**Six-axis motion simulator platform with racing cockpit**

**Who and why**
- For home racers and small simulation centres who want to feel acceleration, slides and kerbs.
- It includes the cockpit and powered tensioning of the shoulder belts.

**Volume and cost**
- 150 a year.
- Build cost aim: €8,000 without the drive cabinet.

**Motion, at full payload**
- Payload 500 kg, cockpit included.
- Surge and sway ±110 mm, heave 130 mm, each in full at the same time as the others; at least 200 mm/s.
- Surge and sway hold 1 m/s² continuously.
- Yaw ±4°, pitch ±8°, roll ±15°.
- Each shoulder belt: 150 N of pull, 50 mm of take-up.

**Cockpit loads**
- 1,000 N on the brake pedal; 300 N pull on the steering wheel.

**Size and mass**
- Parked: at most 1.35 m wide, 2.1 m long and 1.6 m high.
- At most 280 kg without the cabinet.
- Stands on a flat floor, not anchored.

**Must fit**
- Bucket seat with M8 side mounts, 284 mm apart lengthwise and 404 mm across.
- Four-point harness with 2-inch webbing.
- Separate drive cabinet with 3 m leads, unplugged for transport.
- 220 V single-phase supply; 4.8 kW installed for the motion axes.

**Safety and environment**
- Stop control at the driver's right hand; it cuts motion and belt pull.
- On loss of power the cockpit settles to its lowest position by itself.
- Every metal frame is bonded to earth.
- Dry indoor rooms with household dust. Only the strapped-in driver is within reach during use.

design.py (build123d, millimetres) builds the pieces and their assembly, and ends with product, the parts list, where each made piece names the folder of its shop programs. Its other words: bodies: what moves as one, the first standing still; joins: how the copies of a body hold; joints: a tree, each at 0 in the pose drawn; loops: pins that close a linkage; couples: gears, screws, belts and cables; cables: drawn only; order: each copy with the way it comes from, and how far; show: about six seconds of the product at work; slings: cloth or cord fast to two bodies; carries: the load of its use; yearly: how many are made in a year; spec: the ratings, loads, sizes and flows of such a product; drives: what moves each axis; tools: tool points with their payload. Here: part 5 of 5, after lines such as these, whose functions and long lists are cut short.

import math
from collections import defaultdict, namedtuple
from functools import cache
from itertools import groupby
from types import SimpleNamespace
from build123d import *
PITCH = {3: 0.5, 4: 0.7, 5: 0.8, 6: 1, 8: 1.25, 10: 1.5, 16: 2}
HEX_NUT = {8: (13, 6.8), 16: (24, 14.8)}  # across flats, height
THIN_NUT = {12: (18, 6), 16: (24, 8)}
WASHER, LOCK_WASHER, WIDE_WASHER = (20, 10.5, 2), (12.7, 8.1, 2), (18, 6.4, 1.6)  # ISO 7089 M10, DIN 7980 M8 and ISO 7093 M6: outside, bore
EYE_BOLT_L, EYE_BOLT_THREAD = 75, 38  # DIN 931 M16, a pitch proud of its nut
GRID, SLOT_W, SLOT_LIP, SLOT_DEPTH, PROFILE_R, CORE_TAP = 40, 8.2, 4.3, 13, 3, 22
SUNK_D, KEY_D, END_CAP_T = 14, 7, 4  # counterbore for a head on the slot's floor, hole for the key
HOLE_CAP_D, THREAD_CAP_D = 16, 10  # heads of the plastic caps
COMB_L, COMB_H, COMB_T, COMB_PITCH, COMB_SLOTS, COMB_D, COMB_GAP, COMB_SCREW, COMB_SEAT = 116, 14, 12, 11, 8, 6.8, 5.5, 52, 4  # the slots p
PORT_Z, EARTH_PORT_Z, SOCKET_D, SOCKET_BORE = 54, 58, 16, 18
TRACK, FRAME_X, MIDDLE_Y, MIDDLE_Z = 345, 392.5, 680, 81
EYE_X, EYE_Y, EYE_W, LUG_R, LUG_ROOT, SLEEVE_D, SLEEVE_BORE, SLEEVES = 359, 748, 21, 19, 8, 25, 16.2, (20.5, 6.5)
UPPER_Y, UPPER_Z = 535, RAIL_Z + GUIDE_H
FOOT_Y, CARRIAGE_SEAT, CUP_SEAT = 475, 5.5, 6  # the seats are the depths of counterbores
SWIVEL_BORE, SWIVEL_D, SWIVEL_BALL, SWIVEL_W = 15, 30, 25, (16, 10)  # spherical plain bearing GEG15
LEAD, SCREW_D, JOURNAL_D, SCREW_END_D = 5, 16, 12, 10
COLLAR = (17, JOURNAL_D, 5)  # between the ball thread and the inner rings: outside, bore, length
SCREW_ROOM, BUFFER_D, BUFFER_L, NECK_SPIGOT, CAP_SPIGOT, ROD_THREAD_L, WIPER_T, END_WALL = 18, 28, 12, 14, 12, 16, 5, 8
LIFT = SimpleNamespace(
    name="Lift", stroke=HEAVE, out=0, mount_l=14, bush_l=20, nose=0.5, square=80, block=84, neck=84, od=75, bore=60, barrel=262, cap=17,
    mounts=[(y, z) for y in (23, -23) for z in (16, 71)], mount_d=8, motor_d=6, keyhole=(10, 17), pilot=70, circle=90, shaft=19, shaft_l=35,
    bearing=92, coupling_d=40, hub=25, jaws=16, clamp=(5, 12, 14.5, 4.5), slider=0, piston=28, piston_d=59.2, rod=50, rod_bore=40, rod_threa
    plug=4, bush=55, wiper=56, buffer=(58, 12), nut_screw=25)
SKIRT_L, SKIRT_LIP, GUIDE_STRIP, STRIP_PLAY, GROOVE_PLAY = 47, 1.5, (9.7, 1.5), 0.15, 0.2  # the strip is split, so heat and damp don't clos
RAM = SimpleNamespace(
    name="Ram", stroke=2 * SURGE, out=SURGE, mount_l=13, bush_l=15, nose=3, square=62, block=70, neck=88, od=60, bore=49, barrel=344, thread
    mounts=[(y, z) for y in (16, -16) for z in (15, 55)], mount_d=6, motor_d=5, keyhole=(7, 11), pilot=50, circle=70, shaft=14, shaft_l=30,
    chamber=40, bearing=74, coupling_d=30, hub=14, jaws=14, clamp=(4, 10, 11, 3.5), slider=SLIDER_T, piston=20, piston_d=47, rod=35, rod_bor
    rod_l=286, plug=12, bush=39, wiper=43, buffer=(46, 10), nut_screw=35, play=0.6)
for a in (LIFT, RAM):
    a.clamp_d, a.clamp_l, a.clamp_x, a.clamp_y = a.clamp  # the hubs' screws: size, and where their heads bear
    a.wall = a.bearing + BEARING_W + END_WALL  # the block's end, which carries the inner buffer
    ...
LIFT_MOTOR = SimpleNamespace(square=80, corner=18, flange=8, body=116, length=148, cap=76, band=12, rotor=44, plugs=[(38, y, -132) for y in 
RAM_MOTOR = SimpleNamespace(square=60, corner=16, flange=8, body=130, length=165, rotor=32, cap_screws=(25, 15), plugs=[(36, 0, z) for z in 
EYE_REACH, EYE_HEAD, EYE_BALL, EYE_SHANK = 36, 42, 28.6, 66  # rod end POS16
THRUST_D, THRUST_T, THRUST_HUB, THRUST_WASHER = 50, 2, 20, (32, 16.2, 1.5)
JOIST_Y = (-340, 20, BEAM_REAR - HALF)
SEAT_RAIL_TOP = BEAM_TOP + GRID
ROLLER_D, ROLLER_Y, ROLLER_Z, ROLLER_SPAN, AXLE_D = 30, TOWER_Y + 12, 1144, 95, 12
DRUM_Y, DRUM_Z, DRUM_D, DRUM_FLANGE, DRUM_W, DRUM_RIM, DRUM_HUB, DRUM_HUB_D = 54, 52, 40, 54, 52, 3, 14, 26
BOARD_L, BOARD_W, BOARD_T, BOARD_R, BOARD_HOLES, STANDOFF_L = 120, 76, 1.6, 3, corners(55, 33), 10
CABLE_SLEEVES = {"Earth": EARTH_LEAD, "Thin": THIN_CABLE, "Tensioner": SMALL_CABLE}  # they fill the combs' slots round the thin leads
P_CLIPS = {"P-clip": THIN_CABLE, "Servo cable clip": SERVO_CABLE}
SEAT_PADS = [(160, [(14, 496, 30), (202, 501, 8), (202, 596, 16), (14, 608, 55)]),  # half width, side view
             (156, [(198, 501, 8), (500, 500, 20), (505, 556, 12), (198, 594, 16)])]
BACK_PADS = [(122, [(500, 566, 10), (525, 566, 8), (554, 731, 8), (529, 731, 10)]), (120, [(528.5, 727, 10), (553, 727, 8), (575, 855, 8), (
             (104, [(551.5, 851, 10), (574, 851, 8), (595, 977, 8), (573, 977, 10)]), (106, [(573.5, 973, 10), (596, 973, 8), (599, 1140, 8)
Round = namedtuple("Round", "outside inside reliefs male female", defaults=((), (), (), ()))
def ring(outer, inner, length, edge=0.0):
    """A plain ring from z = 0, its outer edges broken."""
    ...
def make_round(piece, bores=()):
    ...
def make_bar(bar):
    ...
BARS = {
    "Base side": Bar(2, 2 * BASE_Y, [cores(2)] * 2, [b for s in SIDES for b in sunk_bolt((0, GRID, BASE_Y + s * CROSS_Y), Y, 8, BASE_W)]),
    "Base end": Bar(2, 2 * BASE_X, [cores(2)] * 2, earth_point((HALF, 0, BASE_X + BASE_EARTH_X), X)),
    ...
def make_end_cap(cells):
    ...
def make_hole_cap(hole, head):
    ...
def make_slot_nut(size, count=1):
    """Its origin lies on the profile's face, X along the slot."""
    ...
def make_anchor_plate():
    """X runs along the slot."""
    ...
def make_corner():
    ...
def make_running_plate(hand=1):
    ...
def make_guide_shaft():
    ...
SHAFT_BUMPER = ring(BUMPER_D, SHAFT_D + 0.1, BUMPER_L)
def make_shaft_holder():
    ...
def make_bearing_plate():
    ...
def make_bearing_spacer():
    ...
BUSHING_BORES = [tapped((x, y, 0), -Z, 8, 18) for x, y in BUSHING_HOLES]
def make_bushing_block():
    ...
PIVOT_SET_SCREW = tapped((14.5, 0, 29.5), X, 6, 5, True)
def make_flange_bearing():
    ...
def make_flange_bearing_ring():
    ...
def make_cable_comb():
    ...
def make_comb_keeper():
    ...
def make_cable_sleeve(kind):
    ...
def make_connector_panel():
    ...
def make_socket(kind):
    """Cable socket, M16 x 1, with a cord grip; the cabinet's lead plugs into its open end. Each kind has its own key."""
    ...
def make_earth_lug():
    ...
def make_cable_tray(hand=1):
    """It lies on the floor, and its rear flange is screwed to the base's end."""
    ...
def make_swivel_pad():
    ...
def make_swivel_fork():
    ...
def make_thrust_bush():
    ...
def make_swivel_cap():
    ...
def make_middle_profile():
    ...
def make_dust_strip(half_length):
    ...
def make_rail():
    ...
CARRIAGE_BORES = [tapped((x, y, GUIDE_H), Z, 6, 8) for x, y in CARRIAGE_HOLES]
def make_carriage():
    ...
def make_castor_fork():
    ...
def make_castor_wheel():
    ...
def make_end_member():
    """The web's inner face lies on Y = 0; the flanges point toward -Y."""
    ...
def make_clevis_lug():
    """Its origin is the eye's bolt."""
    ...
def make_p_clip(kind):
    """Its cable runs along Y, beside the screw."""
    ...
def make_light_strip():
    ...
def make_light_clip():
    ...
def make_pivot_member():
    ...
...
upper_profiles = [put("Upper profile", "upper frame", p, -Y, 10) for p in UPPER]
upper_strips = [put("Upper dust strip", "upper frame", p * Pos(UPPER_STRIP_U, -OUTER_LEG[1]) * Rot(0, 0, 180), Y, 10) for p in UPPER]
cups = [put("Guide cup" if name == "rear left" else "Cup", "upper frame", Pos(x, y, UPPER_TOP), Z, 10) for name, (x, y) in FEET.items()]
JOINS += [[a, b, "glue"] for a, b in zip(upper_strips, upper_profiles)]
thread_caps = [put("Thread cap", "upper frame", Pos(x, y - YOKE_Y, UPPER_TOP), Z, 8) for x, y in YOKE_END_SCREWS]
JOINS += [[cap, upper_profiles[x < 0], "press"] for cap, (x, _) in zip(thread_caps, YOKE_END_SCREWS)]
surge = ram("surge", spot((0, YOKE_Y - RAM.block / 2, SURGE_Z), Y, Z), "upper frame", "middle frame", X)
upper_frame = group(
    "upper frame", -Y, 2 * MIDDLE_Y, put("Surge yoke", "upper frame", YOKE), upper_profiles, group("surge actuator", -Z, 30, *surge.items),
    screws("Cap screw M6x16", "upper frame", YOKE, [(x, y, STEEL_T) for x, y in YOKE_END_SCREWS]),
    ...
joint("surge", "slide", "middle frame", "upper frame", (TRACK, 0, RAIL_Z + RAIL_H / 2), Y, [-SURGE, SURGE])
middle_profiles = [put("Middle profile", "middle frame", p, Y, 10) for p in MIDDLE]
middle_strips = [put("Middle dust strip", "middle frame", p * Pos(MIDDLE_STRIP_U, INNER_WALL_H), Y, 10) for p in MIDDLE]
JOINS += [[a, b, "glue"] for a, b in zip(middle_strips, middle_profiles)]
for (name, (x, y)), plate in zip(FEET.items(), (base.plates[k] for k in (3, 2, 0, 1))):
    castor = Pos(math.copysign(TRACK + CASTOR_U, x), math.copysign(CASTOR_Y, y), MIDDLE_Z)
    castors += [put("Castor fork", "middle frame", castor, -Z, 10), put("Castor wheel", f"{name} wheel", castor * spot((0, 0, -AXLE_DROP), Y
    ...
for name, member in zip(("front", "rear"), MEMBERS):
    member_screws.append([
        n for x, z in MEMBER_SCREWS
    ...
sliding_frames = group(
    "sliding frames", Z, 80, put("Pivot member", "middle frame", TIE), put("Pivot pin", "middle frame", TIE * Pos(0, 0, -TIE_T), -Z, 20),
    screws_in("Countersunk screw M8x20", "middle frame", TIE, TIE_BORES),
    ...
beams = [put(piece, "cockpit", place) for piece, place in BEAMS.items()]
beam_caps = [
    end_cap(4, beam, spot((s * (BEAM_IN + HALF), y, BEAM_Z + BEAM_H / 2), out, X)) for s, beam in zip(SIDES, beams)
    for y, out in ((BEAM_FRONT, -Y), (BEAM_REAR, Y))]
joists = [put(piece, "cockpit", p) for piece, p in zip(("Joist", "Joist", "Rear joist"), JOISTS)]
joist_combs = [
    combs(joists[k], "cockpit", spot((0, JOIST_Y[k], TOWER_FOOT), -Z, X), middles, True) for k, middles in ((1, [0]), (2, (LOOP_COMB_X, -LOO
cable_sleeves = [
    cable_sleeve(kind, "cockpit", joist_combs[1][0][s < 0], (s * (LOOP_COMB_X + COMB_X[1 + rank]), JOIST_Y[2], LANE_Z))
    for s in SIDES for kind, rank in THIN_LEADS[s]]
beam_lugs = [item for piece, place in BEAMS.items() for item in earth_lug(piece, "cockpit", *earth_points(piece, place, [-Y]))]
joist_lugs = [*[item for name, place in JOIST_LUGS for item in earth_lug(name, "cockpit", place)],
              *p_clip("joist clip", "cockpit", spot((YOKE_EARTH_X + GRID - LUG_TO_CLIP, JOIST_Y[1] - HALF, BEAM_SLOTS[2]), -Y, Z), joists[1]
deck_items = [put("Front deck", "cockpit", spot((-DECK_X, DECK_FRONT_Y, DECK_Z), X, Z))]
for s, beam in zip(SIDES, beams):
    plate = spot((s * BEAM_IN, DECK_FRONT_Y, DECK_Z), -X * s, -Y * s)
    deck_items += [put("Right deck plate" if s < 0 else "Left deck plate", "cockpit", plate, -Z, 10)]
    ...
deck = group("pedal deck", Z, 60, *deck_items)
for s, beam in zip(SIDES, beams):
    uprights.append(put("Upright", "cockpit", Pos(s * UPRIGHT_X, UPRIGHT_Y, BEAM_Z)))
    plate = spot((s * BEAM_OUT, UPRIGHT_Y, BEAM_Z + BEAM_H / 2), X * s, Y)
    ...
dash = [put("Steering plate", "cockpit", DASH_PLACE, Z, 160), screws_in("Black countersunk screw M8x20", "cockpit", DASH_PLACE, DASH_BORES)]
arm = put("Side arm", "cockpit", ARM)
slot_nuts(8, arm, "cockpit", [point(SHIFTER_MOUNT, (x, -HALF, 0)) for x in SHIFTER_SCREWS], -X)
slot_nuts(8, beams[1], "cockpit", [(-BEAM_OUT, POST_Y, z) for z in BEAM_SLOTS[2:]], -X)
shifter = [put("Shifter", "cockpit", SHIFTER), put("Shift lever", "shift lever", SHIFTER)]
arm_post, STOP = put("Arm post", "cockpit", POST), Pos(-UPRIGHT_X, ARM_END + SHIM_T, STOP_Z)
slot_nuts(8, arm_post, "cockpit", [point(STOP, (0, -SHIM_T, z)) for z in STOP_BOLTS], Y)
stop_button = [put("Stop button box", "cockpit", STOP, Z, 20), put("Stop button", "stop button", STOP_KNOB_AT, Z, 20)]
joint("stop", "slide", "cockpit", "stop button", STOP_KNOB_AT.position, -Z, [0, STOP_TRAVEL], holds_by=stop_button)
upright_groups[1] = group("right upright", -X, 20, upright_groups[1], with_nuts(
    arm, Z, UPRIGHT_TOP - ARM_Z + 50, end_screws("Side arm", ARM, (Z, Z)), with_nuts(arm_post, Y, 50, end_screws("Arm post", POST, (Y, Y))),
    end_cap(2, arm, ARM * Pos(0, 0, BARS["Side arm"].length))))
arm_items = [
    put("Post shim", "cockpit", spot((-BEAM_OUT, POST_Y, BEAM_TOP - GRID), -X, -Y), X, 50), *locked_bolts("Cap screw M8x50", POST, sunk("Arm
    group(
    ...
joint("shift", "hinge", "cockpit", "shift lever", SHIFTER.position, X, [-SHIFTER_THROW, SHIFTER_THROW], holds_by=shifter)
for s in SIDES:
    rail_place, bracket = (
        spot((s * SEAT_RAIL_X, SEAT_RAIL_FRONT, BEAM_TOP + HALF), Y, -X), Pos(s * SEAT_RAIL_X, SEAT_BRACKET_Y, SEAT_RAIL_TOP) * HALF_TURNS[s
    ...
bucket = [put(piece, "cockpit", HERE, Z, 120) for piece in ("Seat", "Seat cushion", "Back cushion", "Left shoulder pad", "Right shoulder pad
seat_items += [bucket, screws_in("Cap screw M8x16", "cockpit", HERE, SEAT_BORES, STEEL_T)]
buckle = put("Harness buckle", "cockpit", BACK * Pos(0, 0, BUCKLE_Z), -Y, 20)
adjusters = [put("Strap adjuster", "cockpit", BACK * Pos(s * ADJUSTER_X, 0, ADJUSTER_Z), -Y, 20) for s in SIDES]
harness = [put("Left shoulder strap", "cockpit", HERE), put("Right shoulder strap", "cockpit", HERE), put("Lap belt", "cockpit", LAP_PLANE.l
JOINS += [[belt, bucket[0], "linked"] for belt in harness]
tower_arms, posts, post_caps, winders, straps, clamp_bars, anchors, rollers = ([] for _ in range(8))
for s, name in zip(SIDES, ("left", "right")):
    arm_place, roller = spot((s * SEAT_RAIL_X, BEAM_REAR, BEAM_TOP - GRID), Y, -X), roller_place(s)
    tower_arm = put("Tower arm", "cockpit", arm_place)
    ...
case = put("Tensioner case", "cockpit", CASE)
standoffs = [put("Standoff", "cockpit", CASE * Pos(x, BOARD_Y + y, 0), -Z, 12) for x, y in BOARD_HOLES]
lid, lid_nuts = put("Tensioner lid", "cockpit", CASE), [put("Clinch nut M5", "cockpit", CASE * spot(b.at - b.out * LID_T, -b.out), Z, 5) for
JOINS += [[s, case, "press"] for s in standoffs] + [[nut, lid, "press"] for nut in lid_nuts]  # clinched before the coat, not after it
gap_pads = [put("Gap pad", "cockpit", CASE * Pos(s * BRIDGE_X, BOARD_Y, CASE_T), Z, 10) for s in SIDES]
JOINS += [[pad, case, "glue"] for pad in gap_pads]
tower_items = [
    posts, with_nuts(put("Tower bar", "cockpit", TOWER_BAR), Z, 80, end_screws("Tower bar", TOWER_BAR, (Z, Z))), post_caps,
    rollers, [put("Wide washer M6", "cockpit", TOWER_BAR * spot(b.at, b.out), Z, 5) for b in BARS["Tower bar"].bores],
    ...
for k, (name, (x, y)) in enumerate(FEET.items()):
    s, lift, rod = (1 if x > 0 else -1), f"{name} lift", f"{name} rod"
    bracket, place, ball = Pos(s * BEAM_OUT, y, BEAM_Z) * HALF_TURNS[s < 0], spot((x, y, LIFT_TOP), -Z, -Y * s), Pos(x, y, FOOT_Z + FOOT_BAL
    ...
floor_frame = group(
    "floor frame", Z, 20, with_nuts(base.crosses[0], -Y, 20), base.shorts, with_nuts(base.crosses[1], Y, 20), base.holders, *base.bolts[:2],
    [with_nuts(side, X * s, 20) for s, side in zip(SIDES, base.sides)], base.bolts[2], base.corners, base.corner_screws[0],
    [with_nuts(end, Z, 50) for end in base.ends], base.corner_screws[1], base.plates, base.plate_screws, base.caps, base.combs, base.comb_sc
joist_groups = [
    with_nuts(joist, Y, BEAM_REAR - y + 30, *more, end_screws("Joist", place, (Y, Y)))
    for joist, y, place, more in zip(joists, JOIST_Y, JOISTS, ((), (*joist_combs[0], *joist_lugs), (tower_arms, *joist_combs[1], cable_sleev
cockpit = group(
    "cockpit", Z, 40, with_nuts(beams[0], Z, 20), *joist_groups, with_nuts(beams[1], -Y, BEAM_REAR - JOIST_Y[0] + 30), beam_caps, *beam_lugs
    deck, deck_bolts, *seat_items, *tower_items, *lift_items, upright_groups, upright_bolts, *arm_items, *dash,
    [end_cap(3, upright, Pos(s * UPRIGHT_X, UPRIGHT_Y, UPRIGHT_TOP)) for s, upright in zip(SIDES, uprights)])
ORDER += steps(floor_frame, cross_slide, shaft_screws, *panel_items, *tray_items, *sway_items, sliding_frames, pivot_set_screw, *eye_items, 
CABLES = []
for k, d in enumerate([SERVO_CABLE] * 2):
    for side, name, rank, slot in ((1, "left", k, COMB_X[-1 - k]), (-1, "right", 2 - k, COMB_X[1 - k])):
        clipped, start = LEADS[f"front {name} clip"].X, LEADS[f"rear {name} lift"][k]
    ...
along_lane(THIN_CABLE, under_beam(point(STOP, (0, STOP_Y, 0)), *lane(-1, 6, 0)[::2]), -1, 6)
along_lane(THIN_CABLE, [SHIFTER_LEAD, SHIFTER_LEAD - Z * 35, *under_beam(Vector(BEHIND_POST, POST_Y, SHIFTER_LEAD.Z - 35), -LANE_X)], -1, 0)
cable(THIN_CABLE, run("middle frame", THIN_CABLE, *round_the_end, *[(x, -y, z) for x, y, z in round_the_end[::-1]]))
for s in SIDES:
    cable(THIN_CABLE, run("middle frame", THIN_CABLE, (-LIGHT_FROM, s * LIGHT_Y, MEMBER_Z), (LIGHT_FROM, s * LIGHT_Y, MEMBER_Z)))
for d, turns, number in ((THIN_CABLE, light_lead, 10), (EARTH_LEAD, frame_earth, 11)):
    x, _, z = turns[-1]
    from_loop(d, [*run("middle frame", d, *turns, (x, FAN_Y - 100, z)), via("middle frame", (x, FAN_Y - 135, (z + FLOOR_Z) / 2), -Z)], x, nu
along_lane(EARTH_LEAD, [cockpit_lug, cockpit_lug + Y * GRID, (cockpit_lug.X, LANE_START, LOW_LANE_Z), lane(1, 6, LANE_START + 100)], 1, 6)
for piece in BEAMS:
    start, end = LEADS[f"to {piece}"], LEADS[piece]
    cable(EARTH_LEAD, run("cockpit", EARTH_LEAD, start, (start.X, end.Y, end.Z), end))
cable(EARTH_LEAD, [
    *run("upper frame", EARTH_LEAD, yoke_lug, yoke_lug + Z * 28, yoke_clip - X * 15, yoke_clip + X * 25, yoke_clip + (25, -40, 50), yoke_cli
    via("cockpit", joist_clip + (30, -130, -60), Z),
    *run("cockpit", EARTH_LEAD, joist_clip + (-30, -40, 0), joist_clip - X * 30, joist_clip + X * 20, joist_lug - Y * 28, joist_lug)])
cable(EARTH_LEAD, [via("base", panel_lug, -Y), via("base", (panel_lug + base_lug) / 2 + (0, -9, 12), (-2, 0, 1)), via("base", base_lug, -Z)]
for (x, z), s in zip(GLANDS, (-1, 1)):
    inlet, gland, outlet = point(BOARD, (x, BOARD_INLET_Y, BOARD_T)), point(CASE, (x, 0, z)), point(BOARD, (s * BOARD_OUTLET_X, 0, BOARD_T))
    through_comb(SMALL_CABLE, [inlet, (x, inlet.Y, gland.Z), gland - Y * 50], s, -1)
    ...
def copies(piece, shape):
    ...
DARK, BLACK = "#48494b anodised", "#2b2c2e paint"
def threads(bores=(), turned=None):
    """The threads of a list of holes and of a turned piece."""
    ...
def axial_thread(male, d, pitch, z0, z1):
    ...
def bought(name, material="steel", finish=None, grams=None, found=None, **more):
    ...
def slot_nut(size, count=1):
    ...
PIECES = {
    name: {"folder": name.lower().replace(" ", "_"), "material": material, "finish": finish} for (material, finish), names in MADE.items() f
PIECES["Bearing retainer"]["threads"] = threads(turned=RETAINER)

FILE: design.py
for a, watts, case_g, rotor_g, screw_g in ((LIFT, 750, 1750, 750, 390), (RAM, 600, 1300, 500, 540)):
    for piece, turned in (("block", block_round), ("barrel", barrel_round), ("cap", cap_round), ("piston", piston_round), ("rod", rod_round), ("plug", plug_round)):
        PIECES[f"{a.name} {piece}"]["threads"] = threads(turned=turned(a))
    motor, ball_screw = f"AC servo motor 220 V {watts} W 3000 rpm with encoder", f"rolled ball screw SFU1605, {a.stroke} mm stroke, end machined to drawing"
    coupling = f"clamping jaw coupling D{a.coupling_d}, bores {a.shaft} and {SCREW_END_D}"
    PIECES |= {
        f"{a.name} motor": bought(motor, "aluminium", DARK, case_g), f"{a.name} motor shaft": bought(motor, grams=rotor_g),
        f"{a.name} ball screw": bought(ball_screw, grams=screw_g, found=[axial_thread(True, JOURNAL_D, 1, -12, 0)]),
        f"{a.name} ball nut": bought(ball_screw, grams=190),
        f"{a.name} motor hub": bought(coupling, "aluminium", found=threads(hub_bores(a, 1))),
        f"{a.name} screw hub": bought(coupling, "aluminium", found=threads(hub_bores(a, -1))),
        f"{a.name} spider": bought(coupling, "TPU", "red plastic"),
        f"{a.name} bush": bought(f"PTFE-lined plain bush {a.rod} x {a.bush} x {a.bush_l}", "bronze"),
        f"{a.name} wiper": bought(f"rod wiper {a.rod} x {a.wiper} x {WIPER_T}", "rubber NBR", "black rubber")}
SOCKET_POLES = {
    "Power": "3 poles and earth, 250 V 10 A", "Encoder": "7 poles, shielded, 60 V 2 A", "Supply": "2 poles, 24 V 10 A", "Signal": "5 poles, 60 V 2 A",
    "Stop": "4 poles, 24 V 2 A"}
STOP_NAME = "emergency stop button in a box, 40 mm mushroom, latching, 2 NC contacts 24 V 3 A"
SEAT_NAME, HARNESS_NAME = "racing bucket seat with head wings and side mounts", "four-point harness, 2 inch webbing, with adjusters and rotary buckle"
PIECES |= {
    **dict.fromkeys(("Screw bearing outer", "Screw bearing inner"), bought("angular-contact ball bearing pair 7201 DB, 12 x 32 x 20")),
    **dict.fromkeys(("Foot bearing race", "Foot bearing ball"), bought("spherical plain bearing GEG15, 15 x 30 x 16")),
    "Rod end": bought(
        "rod end bearing POS16", finish="zinc steel", found=[{"male": True, "d": 16, "pitch": 2, "from": [-EYE_SHANK, 0, 0], "to": [-EYE_HEAD / 2 - 2, 0, 0]}]),
    "Rod end ball": bought("rod end bearing POS16", finish="chrome"),
    "Bushing block": bought("linear ball bushing block SC25UU", "aluminium", grams=600, found=threads(BUSHING_BORES)),
    "Flange bearing": bought("flange bearing UCF204", "cast iron", BLACK, 520),
    "Flange bearing ring": bought("flange bearing UCF204", found=threads([PIVOT_SET_SCREW])),
    "Rail": bought("profile rail HGR25 x 1350", grams=4330), "Carriage": bought("ball carriage HGH25CA", grams=510, found=threads(CARRIAGE_BORES)),
    "Castor fork": bought("fixed castor, 2 inch, 79 high, 250 kg", finish=BLACK),
    "Castor wheel": bought("fixed castor, 2 inch, 79 high, 250 kg", "PA6", "black plastic", 150),

    "Light strip": bought("RGB LED strip in a sleeve 17 x 7, 24 V 3 W", "PVC", "#5a1018 plastic"),
    "Light clip": bought("clip for LED strip 17 x 7", "stainless steel"),
    "Power plug": bought("keyed servo power plug, angled, 3 poles and earth, 250 V 10 A", "PA6", "black plastic"),
    "Encoder plug": bought("keyed servo encoder plug, angled, 7 poles, shielded", "PA6", "black plastic"),
    **{f"{kind} socket": bought(f"keyed M16 panel socket with cord grip, {poles}", "zinc", "chrome", 20, [axial_thread(True, SOCKET_D, 1, -12, 0)])
       for kind, poles in SOCKET_POLES.items()},
    **{f"{kind} cable sleeve": bought(f"rubber cable sleeve {d:g} x {COMB_D} x {COMB_T}", "rubber NBR", "black rubber") for kind, d in CABLE_SLEEVES.items()},
    **{kind: bought(f"P-clip for {d} mm cable", "PA6", "black plastic") for kind, d in P_CLIPS.items()},
    "Stop button box": bought(STOP_NAME, "PC", "#d8b018 plastic", 170, threads(STOP_BORES)), "Stop button": bought(STOP_NAME, "PC", "red plastic"),
    **dict.fromkeys(("Drum bearing outer", "Drum bearing inner"), bought("flanged ball bearing F6902-2Z, 15 x 28 x 7")),
    "Guide strip": bought(f"carbon-filled PTFE guide strip {GUIDE_STRIP[0]} x {GUIDE_STRIP[1]}, cut from a roll", "PTFE", "black plastic", flexible=True),
    "Brake resistor": bought("aluminium-housed wirewound resistor 15 ohm 25 W", "aluminium", "#b8963c anodised", 14),
    "Gap pad": bought("self-adhesive thermal gap pad 14 x 28 x 7, 6 W/mK", "silicone", "grey rubber"),
    "Thrust washer": bought("bronze thrust washer 16 x 32 x 1.5", "bronze"), "Screw collar": bought("hardened spacer collar 12 x 17 x 5"),
    "Anchor plate": bought("hardened anchor plate of a bonding profile fastener, toothed to cut through anodising, slot 8, for M8", finish="zinc steel"),
    "Clevis bolt M16x75": bought(
        "hexagon bolt with shank DIN 931 M16 x 75, 8.8", finish="zinc steel", found=[axial_thread(True, 16, PITCH[16], -EYE_BOLT_L, EYE_BOLT_THREAD - EYE_BOLT_L)]),
    "Earth lug": bought("angled ring terminal M4 for 2.5 mm2, with a captive toothed washer", "brass", "zinc steel"),
    "Hole cap": bought("cover cap for 14 mm holes", "PA6", "grey plastic"), "Thread cap": bought("push-in cap for M6 holes, head 10", "PA6", "black plastic"),
    **{f"End cap {cells * GRID}": bought(f"profile end cap 40 x {cells * GRID}", "PA6", "#58595b plastic") for cells in (1, 2, 3, 4)},
    "Seat": bought(SEAT_NAME, "glass-fibre laminate", "#262628 plastic", 9000, threads(SEAT_BORES)),
    "Seat cushion": bought(SEAT_NAME, "foam", "#323234 plastic", 700), "Back cushion": bought(SEAT_NAME, "foam", "#323234 plastic", 300),
    **dict.fromkeys(("Left shoulder pad", "Right shoulder pad"), bought(SEAT_NAME, "foam", "#323234 plastic", 40)),
    **dict.fromkeys(("Left shoulder strap", "Right shoulder strap", "Lap belt"), bought(HARNESS_NAME, "fabric", "#141415 plastic")),
    **dict.fromkeys(("Strap adjuster", "Harness buckle"), bought(HARNESS_NAME, "aluminium", BLACK)),
    **dict.fromkeys(("Left tension strap", "Right tension strap"), bought("polyester webbing 50 x 1.5", "fabric", "#b3171d plastic", 70)),
    "Shifter": bought("sequential USB shifter, self-centring", "aluminium", DARK, 2300, threads(SHIFTER_BORES)),
    "Shift lever": bought("sequential USB shifter, self-centring", "aluminium", "#6a6a6c anodised", 450),
    "Belt gearmotor": bought("geared DC servo motor 24 V 40 W, 50:1, with encoder", finish=BLACK, grams=1150, found=threads(GEAR_BORES)),
    "Belt gearmotor shaft": bought("geared DC servo motor 24 V 40 W, 50:1, with encoder"),
    "Standoff": {"bought": f"STANDOFF M3x{STANDOFF_L}"}, "Clinch nut M5": {"bought": "CLINCH M5"}, "Cable gland": {"bought": "GLAND M12"},
    "Gland nut": {"bought": "ISO4035 M12x1.5"},
    "Washer M10": {"bought": "ISO7089 M10"}, "Lock washer M8": bought("lock washer DIN 7980 M8"),
    "Wide washer M6": bought("large washer ISO 7093 M6", finish="zinc steel"),
    **{f"Slot nut M{size}": slot_nut(size) for size in (4, 5, 6, 8)}, "Double slot nut M8": slot_nut(8, 2),
    "Locknut M12x1": {"bought": "ISO4035 M12x1"}, "Thin nut M16": {"bought": "ISO4035 M16"}, "Nut M8": {"bought": "ISO4032 M8"},
    "Nut M16": {"bought": "ISO4032 M16"}}
SCREW_STANDARDS = {
    "Cap screw": "ISO4762", "Button screw": "ISO7380", "Countersunk screw": "ISO10642",
    "Black countersunk screw": "ISO10642", "Set screw": "ISO4026", "Hex bolt": "ISO4017"}
for name in PLACES:
    kind, _, size = name.rpartition(" ")
    if kind in SCREW_STANDARDS:
        PIECES[name] = {"bought": f"{SCREW_STANDARDS[kind]} {size}", "finish": "blackened steel" if kind.startswith("Black") else "zinc steel"}


def attitude(heave, pitch=0, roll=0):
    """The four lift strokes: pitch raises the front and roll the left, each by so many millimetres at the feet."""
    return {f"{name} lift": heave - pitch * y / FOOT_Y + roll * x / TRACK for name, (x, y) in FEET.items()}


def drive(front, rear, ahead, belts):
    """The three rams' strokes and the two drums' angles; the rollers turn under their straps."""
    winding = {
        f"{side} {part}": angle * ratio for side, angle in zip(("left", "right"), belts) for part, ratio in (("belt", 1), ("roller", -DRUM_D / ROLLER_D))}
    return {"front ram": front, "rear ram": -rear, "surge": -ahead, **winding}


if __name__ == "__main__":
    assembly = Compound(children=[
        *copies("Base side", make_bar(BARS["Base side"])),  # Base side
        *copies("Base end", make_bar(BARS["Base end"])),  # Base end
        *copies("Base cross", make_bar(BARS["Base cross"])),  # Base cross
        *copies("Base short", make_bar(BARS["Base short"])),  # Base short
        *copies("Left side beam", make_bar(BARS["Left side beam"])),  # Left side beam
        *copies("Right side beam", make_bar(BARS["Right side beam"])),  # Right side beam
        *copies("Joist", make_bar(BARS["Joist"])),  # Joist
        *copies("Rear joist", make_bar(BARS["Rear joist"])),  # Rear joist
        *copies("Upright", make_bar(BARS["Upright"])),  # Upright
        *copies("Front deck", make_bar(BARS["Front deck"])),  # Front deck
        *copies("Rear deck", make_bar(BARS["Rear deck"])),  # Rear deck
        *copies("Side arm", make_bar(BARS["Side arm"])),  # Side arm
        *copies("Arm post", make_bar(BARS["Arm post"])),  # Arm post
        *copies("Seat rail", make_bar(BARS["Seat rail"])),  # Seat rail
        *copies("Tower arm", make_bar(BARS["Tower arm"])),  # Tower arm
        *copies("Tower post", make_bar(BARS["Tower post"])),  # Tower post
        *copies("Tower bar", make_bar(BARS["Tower bar"])),  # Tower bar
        *copies("Corner", make_corner()),  # Corner
        *copies("Running plate A", make_running_plate()),  # Running plate A
        *copies("Running plate B", make_running_plate(-1)),  # Running plate B
        *copies("Guide shaft", make_guide_shaft()),  # Guide shaft
        *copies("Shaft holder", make_shaft_holder()),  # Shaft holder
        *copies("Shaft bumper", make_round(SHAFT_BUMPER)),  # Shaft bumper
        *copies("Bearing plate", make_bearing_plate()),  # Bearing plate
        *copies("Bearing spacer", make_bearing_spacer()),  # Bearing spacer
        *copies("Cable comb", make_cable_comb()),  # Cable comb
        *copies("Comb keeper", make_comb_keeper()),  # Comb keeper
        *copies("Connector panel", make_connector_panel()),  # Connector panel
        *copies("Left cable tray", make_cable_tray()),  # Left cable tray
        *copies("Right cable tray", make_cable_tray(-1)),  # Right cable tray
        *copies("Swivel pad", make_swivel_pad()),  # Swivel pad
        *copies("Swivel fork", make_swivel_fork()),  # Swivel fork
        *copies("Swivel cap", make_swivel_cap()),  # Swivel cap
        *copies("Thrust bush", make_thrust_bush()),  # Thrust bush
        *copies("Middle profile", make_middle_profile()),  # Middle profile
        *copies("Middle dust strip", make_dust_strip(MIDDLE_Y)),  # Middle dust strip
        *copies("End member", make_end_member()),  # End member
        *copies("Clevis lug", make_clevis_lug()),  # Clevis lug
        *copies("Pivot member", make_pivot_member()),  # Pivot member
        *copies("Pivot pin", make_pivot_pin()),  # Pivot pin
        *copies("Surge bracket", make_surge_bracket()),  # Surge bracket
        *copies("Long sleeve", make_sleeve(SLEEVES[0])),  # Long sleeve
        *copies("Short sleeve", make_sleeve(SLEEVES[1])),  # Short sleeve
        *copies("Upper profile", make_upper_profile()),  # Upper profile
        *copies("Upper dust strip", make_dust_strip(UPPER_Y)),  # Upper dust strip
        *copies("Front end bar", make_end_bar()),  # Front end bar
        *copies("Rear end bar", make_end_bar(notched=True)),  # Rear end bar
        *copies("Surge yoke", make_surge_yoke()),  # Surge yoke
        *copies("Cup", make_cup()),  # Cup
        *copies("Guide cup", make_guide_cup()),  # Guide cup
        *copies("Guide shoe", make_guide_shoe()),  # Guide shoe
        *copies("Glide plate", make_round(GLIDE)),  # Glide plate
        *copies("Centring ring", make_round(CENTRING_RING)),  # Centring ring
        *copies("Foot", make_foot()),  # Foot
        *copies("Lift block", make_block(LIFT)),  # Lift block
        *copies("Lift barrel", make_barrel(LIFT)),  # Lift barrel
        *copies("Lift cap", make_cap(LIFT)),  # Lift cap
        *copies("Lift key", make_lift_key()),  # Lift key
        *copies("Lift piston", make_piston(LIFT)),  # Lift piston
        *copies("Lift rod", make_rod(LIFT)),  # Lift rod
        *copies("Ram block", make_block(RAM)),  # Ram block
        *copies("Ram barrel", make_barrel(RAM)),  # Ram barrel
        *copies("Ram cap", make_cap(RAM)),  # Ram cap
        *copies("Ram slider", make_slider(RAM)),  # Ram slider
        *copies("Ram piston", make_piston(RAM)),  # Ram piston
        *copies("Ram rod", make_rod(RAM)),  # Ram rod
        *copies("Lift plug", make_lift_plug()),  # Lift plug
        *copies("Ram plug", make_ram_plug()),  # Ram plug
        *copies("Lift buffer", make_round(outer_buffer(LIFT))),  # Lift buffer
        *copies("Ram buffer", make_round(outer_buffer(RAM))),  # Ram buffer
        *copies("Inner buffer", make_round(INNER_BUFFER)),  # Inner buffer
        *copies("Bearing retainer", make_retainer()),  # Bearing retainer
        *copies("Wiper plate", make_wiper_plate()),  # Wiper plate
        *copies("Lift bracket", make_lift_bracket()),  # Lift bracket
        *copies("Upright plate", make_upright_plate()),  # Upright plate
        *copies("Shifter plate", make_shifter_plate()),  # Shifter plate
        *copies("Post shim", make_post_shim()),  # Post shim
        *copies("Right deck plate", make_deck_plate()),  # Right deck plate
        *copies("Left deck plate", make_deck_plate(-1)),  # Left deck plate
        *copies("Steering plate", make_steering_plate()),  # Steering plate
        *copies("Seat bracket", make_seat_bracket()),  # Seat bracket
        *copies("Stop bracket", make_stop_bracket()),  # Stop bracket
        *copies("Axle block", make_axle_block()),  # Axle block
        *copies("Roller axle", make_round(AXLE)),  # Roller axle
        *copies("Belt roller", make_round(ROLLER)),  # Belt roller
        *copies("Tensioner case", make_tensioner_case()),  # Tensioner case
        *copies("Tensioner lid", make_tensioner_lid()),  # Tensioner lid
        *copies("Gear mount", make_gear_mount()),  # Gear mount
        *copies("Drum stay", make_drum_stay()),  # Drum stay
        *copies("Belt drum", make_drum()),  # Belt drum
        *copies("Clamp bar", make_clamp_bar()),  # Clamp bar
        *copies("Driver board", make_driver_board()),  # Driver board
        *copies("Lift motor", make_lift_motor()),  # Lift motor
        *copies("Lift motor shaft", make_motor_shaft(LIFT, LIFT_MOTOR)),  # Lift motor shaft
        *copies("Lift motor hub", make_hub(LIFT, LIFT.shaft, 1)),  # Lift motor hub
        *copies("Lift spider", make_spider(LIFT)),  # Lift spider
        *copies("Lift screw hub", make_hub(LIFT, SCREW_END_D, -1)),  # Lift screw hub
        *copies("Lift ball screw", make_ball_screw(LIFT)),  # Lift ball screw
        *copies("Lift ball nut", make_ball_nut()),  # Lift ball nut
        *copies("Lift bush", make_guide_bush(LIFT)),  # Lift bush
        *copies("Guide strip", make_guide_strip()),  # Guide strip
        *copies("Lift wiper", make_wiper(LIFT)),  # Lift wiper
        *copies("Ram motor", make_ram_motor()),  # Ram motor
        *copies("Ram motor shaft", make_motor_shaft(RAM, RAM_MOTOR)),  # Ram motor shaft
        *copies("Ram motor hub", make_hub(RAM, RAM.shaft, 1)),  # Ram motor hub
        *copies("Ram spider", make_spider(RAM)),  # Ram spider
        *copies("Ram screw hub", make_hub(RAM, SCREW_END_D, -1)),  # Ram screw hub
        *copies("Ram ball screw", make_ball_screw(RAM)),  # Ram ball screw
        *copies("Ram ball nut", make_ball_nut()),  # Ram ball nut
        *copies("Ram bush", make_guide_bush(RAM)),  # Ram bush
        *copies("Ram wiper", make_wiper(RAM)),  # Ram wiper
        *copies("Screw bearing outer", make_bearing_outer()),  # Screw bearing outer
        *copies("Screw bearing inner", make_bearing_inner()),  # Screw bearing inner
        *copies("Screw collar", make_round(ring(*COLLAR))),  # Screw collar
        *copies("Power plug", make_motor_plug()),  # Power plug
        *copies("Encoder plug", make_motor_plug()),  # Encoder plug
        *copies("Rod end", make_rod_end()),  # Rod end
        *copies("Rod end ball", make_ball(EYE_BALL, EYE_W, 16)),  # Rod end ball
        *copies("Foot bearing race", make_foot_race()),  # Foot bearing race
        *copies("Foot bearing ball", make_ball(SWIVEL_BALL, SWIVEL_W[0], SWIVEL_BORE)),  # Foot bearing ball
        *copies("Bushing block", make_bushing_block()),  # Bushing block
        *copies("Flange bearing", make_flange_bearing()),  # Flange bearing
        *copies("Flange bearing ring", make_flange_bearing_ring()),  # Flange bearing ring
        *copies("Rail", make_rail()),  # Rail
        *copies("Carriage", make_carriage()),  # Carriage
        *copies("Castor fork", make_castor_fork()),  # Castor fork
        *copies("Castor wheel", make_castor_wheel()),  # Castor wheel
        *copies("Light strip", make_light_strip()),  # Light strip
        *copies("Light clip", make_light_clip()),  # Light clip
        *copies("Power socket", make_socket("Power")),  # Power socket
        *copies("Encoder socket", make_socket("Encoder")),  # Encoder socket
        *copies("Supply socket", make_socket("Supply")),  # Supply socket
        *copies("Signal socket", make_socket("Signal")),  # Signal socket
        *copies("Stop socket", make_socket("Stop")),  # Stop socket
        *copies("Hole cap", make_hole_cap(SUNK_D, HOLE_CAP_D)),  # Hole cap
        *copies("Thread cap", make_hole_cap(6, THREAD_CAP_D)),  # Thread cap
        *copies("Clinch nut M5", make_clinch_nut()),  # Clinch nut M5
        *copies("End cap 40", make_end_cap(1)),  # End cap 40
        *copies("End cap 80", make_end_cap(2)),  # End cap 80
        *copies("End cap 120", make_end_cap(3)),  # End cap 120
        *copies("End cap 160", make_end_cap(4)),  # End cap 160
        *copies("Seat", make_seat()),  # Seat
        *copies("Seat cushion", make_cushion(SEAT_PADS)),  # Seat cushion
        *copies("Back cushion", make_cushion(BACK_PADS)),  # Back cushion
        *copies("Left shoulder pad", make_shoulder_pad()),  # Left shoulder pad
        *copies("Right shoulder pad", make_shoulder_pad(-1)),  # Right shoulder pad
        *copies("Left shoulder strap", make_shoulder_strap()),  # Left shoulder strap
        *copies("Right shoulder strap", make_shoulder_strap(-1)),  # Right shoulder strap
        *copies("Lap belt", make_lap_belt()),  # Lap belt
        *copies("Strap adjuster", make_adjuster()),  # Strap adjuster
        *copies("Harness buckle", make_buckle()),  # Harness buckle
        *copies("Left tension strap", make_tension_strap()),  # Left tension strap
        *copies("Right tension strap", make_tension_strap(-1)),  # Right tension strap
        *copies("Shifter", make_shifter()),  # Shifter
        *copies("Shift lever", make_shift_lever()),  # Shift lever
        *copies("Stop button box", make_stop_box()),  # Stop button box
        *copies("Stop button", make_round(Round(STOP_KNOB))),  # Stop button
        *copies("Belt gearmotor", make_gearmotor()),  # Belt gearmotor
        *copies("Belt gearmotor shaft", make_gearmotor_shaft()),  # Belt gearmotor shaft
        *copies("Drum bearing outer", make_drum_bearing_outer()),  # Drum bearing outer
        *copies("Drum bearing inner", make_drum_bearing_inner()),  # Drum bearing inner
        *copies("Gap pad", make_gap_pad()),  # Gap pad
        *copies("Brake resistor", make_brake_resistor()),  # Brake resistor
        *copies("Standoff", make_standoff()),  # Standoff
        *copies("Cable gland", make_gland()),  # Cable gland
        *copies("Earth lug", make_earth_lug()),  # Earth lug
        *copies("P-clip", make_p_clip("P-clip")),  # P-clip
        *copies("Servo cable clip", make_p_clip("Servo cable clip")),  # Servo cable clip
        *copies("Earth cable sleeve", make_cable_sleeve("Earth")),  # Earth cable sleeve
        *copies("Thin cable sleeve", make_cable_sleeve("Thin")),  # Thin cable sleeve
        *copies("Tensioner cable sleeve", make_cable_sleeve("Tensioner")),  # Tensioner cable sleeve
        *copies("Washer M10", make_round(ring(*WASHER))),  # Washer M10
        *copies("Lock washer M8", make_round(ring(*LOCK_WASHER))),  # Lock washer M8
        *copies("Wide washer M6", make_round(ring(*WIDE_WASHER))),  # Wide washer M6
        *copies("Thrust washer", make_round(ring(*THRUST_WASHER))),  # Thrust washer
        *copies("Slot nut M4", make_slot_nut(4)),  # Slot nut M4
        *copies("Slot nut M5", make_slot_nut(5)),  # Slot nut M5
        *copies("Slot nut M6", make_slot_nut(6)),  # Slot nut M6
        *copies("Slot nut M8", make_slot_nut(8)),  # Slot nut M8
        *copies("Double slot nut M8", make_slot_nut(8, 2)),  # Double slot nut M8
        *copies("Anchor plate", make_anchor_plate()),  # Anchor plate
        *copies("Locknut M12x1", make_nut(12, *THIN_NUT[12])),  # Locknut M12x1
        *copies("Gland nut", make_nut(12, *THIN_NUT[12])),  # Gland nut
        *copies("Thin nut M16", make_nut(16, *THIN_NUT[16])),  # Thin nut M16
        *copies("Nut M8", make_nut(8, *HEX_NUT[8])),  # Nut M8
        *copies("Nut M16", make_nut(16, *HEX_NUT[16])),  # Nut M16
        *copies("Black countersunk screw M8x20", make_sunk_screw(8, 20)),  # Black countersunk screw M8x20
        *copies("Black countersunk screw M8x30", make_sunk_screw(8, 30)),  # Black countersunk screw M8x30
        *copies("Button screw M5x8", make_button_screw(5, 8)),  # Button screw M5x8
        *copies("Button screw M5x12", make_button_screw(5, 12)),  # Button screw M5x12
        *copies("Button screw M6x12", make_button_screw(6, 12)),  # Button screw M6x12
        *copies("Button screw M8x16", make_button_screw(8, 16)),  # Button screw M8x16
        *copies("Button screw M8x20", make_button_screw(8, 20)),  # Button screw M8x20
        *copies("Button screw M8x25", make_button_screw(8, 25)),  # Button screw M8x25
        *copies("Cap screw M3x5", make_cap_screw(3, 5)),  # Cap screw M3x5
        *copies("Cap screw M4x6", make_cap_screw(4, 6)),  # Cap screw M4x6
        *copies("Cap screw M4x10", make_cap_screw(4, 10)),  # Cap screw M4x10
        *copies("Cap screw M5x12", make_cap_screw(5, 12)),  # Cap screw M5x12
        *copies("Cap screw M5x16", make_cap_screw(5, 16)),  # Cap screw M5x16
        *copies("Cap screw M5x20", make_cap_screw(5, 20)),  # Cap screw M5x20
        *copies("Cap screw M5x25", make_cap_screw(5, 25)),  # Cap screw M5x25
        *copies("Cap screw M5x35", make_cap_screw(5, 35)),  # Cap screw M5x35
        *copies("Cap screw M6x12", make_cap_screw(6, 12)),  # Cap screw M6x12
        *copies("Cap screw M6x16", make_cap_screw(6, 16)),  # Cap screw M6x16
        *copies("Cap screw M6x20", make_cap_screw(6, 20)),  # Cap screw M6x20
        *copies("Cap screw M6x25", make_cap_screw(6, 25)),  # Cap screw M6x25
        *copies("Cap screw M6x40", make_cap_screw(6, 40)),  # Cap screw M6x40
        *copies("Cap screw M6x50", make_cap_screw(6, 50)),  # Cap screw M6x50
        *copies("Cap screw M8x14", make_cap_screw(8, 14)),  # Cap screw M8x14
        *copies("Cap screw M8x16", make_cap_screw(8, 16)),  # Cap screw M8x16
        *copies("Cap screw M8x20", make_cap_screw(8, 20)),  # Cap screw M8x20

        *copies("Cap screw M8x40", make_cap_screw(8, 40)),  # Cap screw M8x40
        *copies("Cap screw M8x45", make_cap_screw(8, 45)),  # Cap screw M8x45
        *copies("Cap screw M8x50", make_cap_screw(8, 50)),  # Cap screw M8x50
        *copies("Cap screw M8x85", make_cap_screw(8, 85)),  # Cap screw M8x85
        *copies("Cap screw M10x40", make_cap_screw(10, 40)),  # Cap screw M10x40
        *copies("Countersunk screw M6x14", make_sunk_screw(6, 14)),  # Countersunk screw M6x14
        *copies("Countersunk screw M6x20", make_sunk_screw(6, 20)),  # Countersunk screw M6x20
        *copies("Countersunk screw M8x20", make_sunk_screw(8, 20)),  # Countersunk screw M8x20
        *copies("Hex bolt M16x50", make_hex_bolt(16, 50)),  # Hex bolt M16x50
        *copies("Clevis bolt M16x75", make_hex_bolt(16, EYE_BOLT_L)),  # Clevis bolt M16x75
        *copies("Set screw M5x10", make_set_screw(5, 10)),  # Set screw M5x10
        *copies("Set screw M6x6", make_set_screw(6, 6)),  # Set screw M6x6
    ])

product = {
    "name": "Six-axis motion simulator platform",
    "yearly": 150,
    "pieces": PIECES,
    "bodies": dict(BODIES),
    "joins": JOINS,
    "joints": JOINTS,
    "loops": LOOPS,
    "couples": COUPLES,
    "drives": DRIVES,
    "slings": [[strap, "cockpit", f"{name} drum"] for strap, name in zip(straps, ("left", "right"))],
    "carries": [{"on": [bucket[0]], "newtons": 1500}],
    "tools": [{"on": bucket[0], "at": [0, JOIST_Y[1], SEAT_RAIL_TOP], "payload_kg": 500}],
    # The cabinet with the drives and the controller stands apart; its 3 m leads plug into the 19 sockets.
    # 220 V AC, 25 A: from the mains through the cabinet's breaker, filter and contactor to seven servo drives.
    #   Four 750 W drives (4.5 A, limited to 5 A) feed the lift motors, three 600 W drives (3.5 A, limited to 1.3 A) the rams; each trips on overload.
    #   Each motor has a power cable of 4 x 1 mm2, whose fourth core earths its frame, and an encoder cable (5 V, 0.2 A, from its drive). None has a brake.
    #   The power sockets' earth pins are bonded to the connector plate. From there, leads with lugs of their own earth the base, the middle frame and the
    #   cockpit's middle joist, and from that both side beams and the upper frame. Every lug lies on bare metal, with its screw in a tapped hole.
    #   The other profiles are bonded by their steel screws, in threads and on seats that are left bare, and by the anchor plates' teeth.
    #   The fence has an earth lead of its own from the cabinet, and earth straps between its panels and gate.
    # 24 V DC, 10 A: from the cabinet's supply to the light strips (12 W, one chain, fused at 1 A) and to J1 of the tensioner's board (2 x 1 mm2, fused at 10 A).
    #   U1 and U2 on that board (DRV8874, 0.2 ohm, limited to 3.5 A) feed the belt motors through J3 and J4, which also bring in their encoders.
    #   Hot, each loses 1.6 W at the rated pull and 3.7 W at the peak, through a gap pad into the case: about 30 and 65 K of rise.
    #   J2 is the controller's serial link and enable line, which wakes both bridges without the processor. The lamp is for service, with the lid off.
    #   What the belts feed back goes into the brake resistor on J5: U4 and Q1 switch it on at 26.3 V, where it takes 46 W; both motors return 34 W at most.
    # 5 V DC, 0.5 A: from the board's converter (9 to 72 V in) to its processor and the belt encoders. The shifter has a USB lead of its own.
    # 24 V DC, 0.3 A: the contactor's coil, through the stop socket, a lead of 4 x 0.5 mm2 and both break contacts of the button at the driver's right hand.
    #   The switch on the fence's gate is in series with them, in the cabinet.
    #   The contactor holds itself in through a contact of its own; once dropped, only the start button on the cabinet pulls it in again.
    #   The button, the gate or a broken lead drops the contactor, which cuts the 220 V and the 24 V rail: the belts go slack,
    #   and the drives short their motors, so the lifts sink slowly onto their buffers.
    "cables": CABLES,
    "order": ORDER,
    "show": [
        {"move": {**attitude(75), **drive(0, 0, 0, (40, 40))}, "seconds": 0.5},
        {"move": {**attitude(75, pitch=58), **drive(0, 0, 120, (10, 10)), "shift": -8}, "seconds": 0.8},
        {"move": {**attitude(75, pitch=-58), **drive(0, 0, -120, (155, 155)), "shift": 8}, "seconds": 1.5},
        {"move": {**attitude(75, roll=70), **drive(120, 120, 0, (40, 120)), "shift": 0}, "seconds": 0.8},
        {"move": {**attitude(75, roll=-70), **drive(-120, -120, 0, (120, 40))}, "seconds": 1.5},
        {"move": {**attitude(145), **drive(-58, 58, 0, (60, 60))}, "seconds": 1.1},
        {"move": {**attitude(40), **drive(58, -58, 0, (60, 60))}, "seconds": 0.7},
        {"move": {**attitude(0), **drive(0, 0, 0, (0, 0))}, "seconds": 0.4}],
    "spec": {"grams": 250000, "size": [1200, None, 1400], "volts": 220, "watts": 4800, "loads": [
        {"on": deck_items[0], "newtons": 1000, "way": [0, -1, 0]},  # the brake pedal
        {"on": dash[0], "newtons": 300, "way": [0, 1, 0]}]},  # a pull on the steering wheel
}
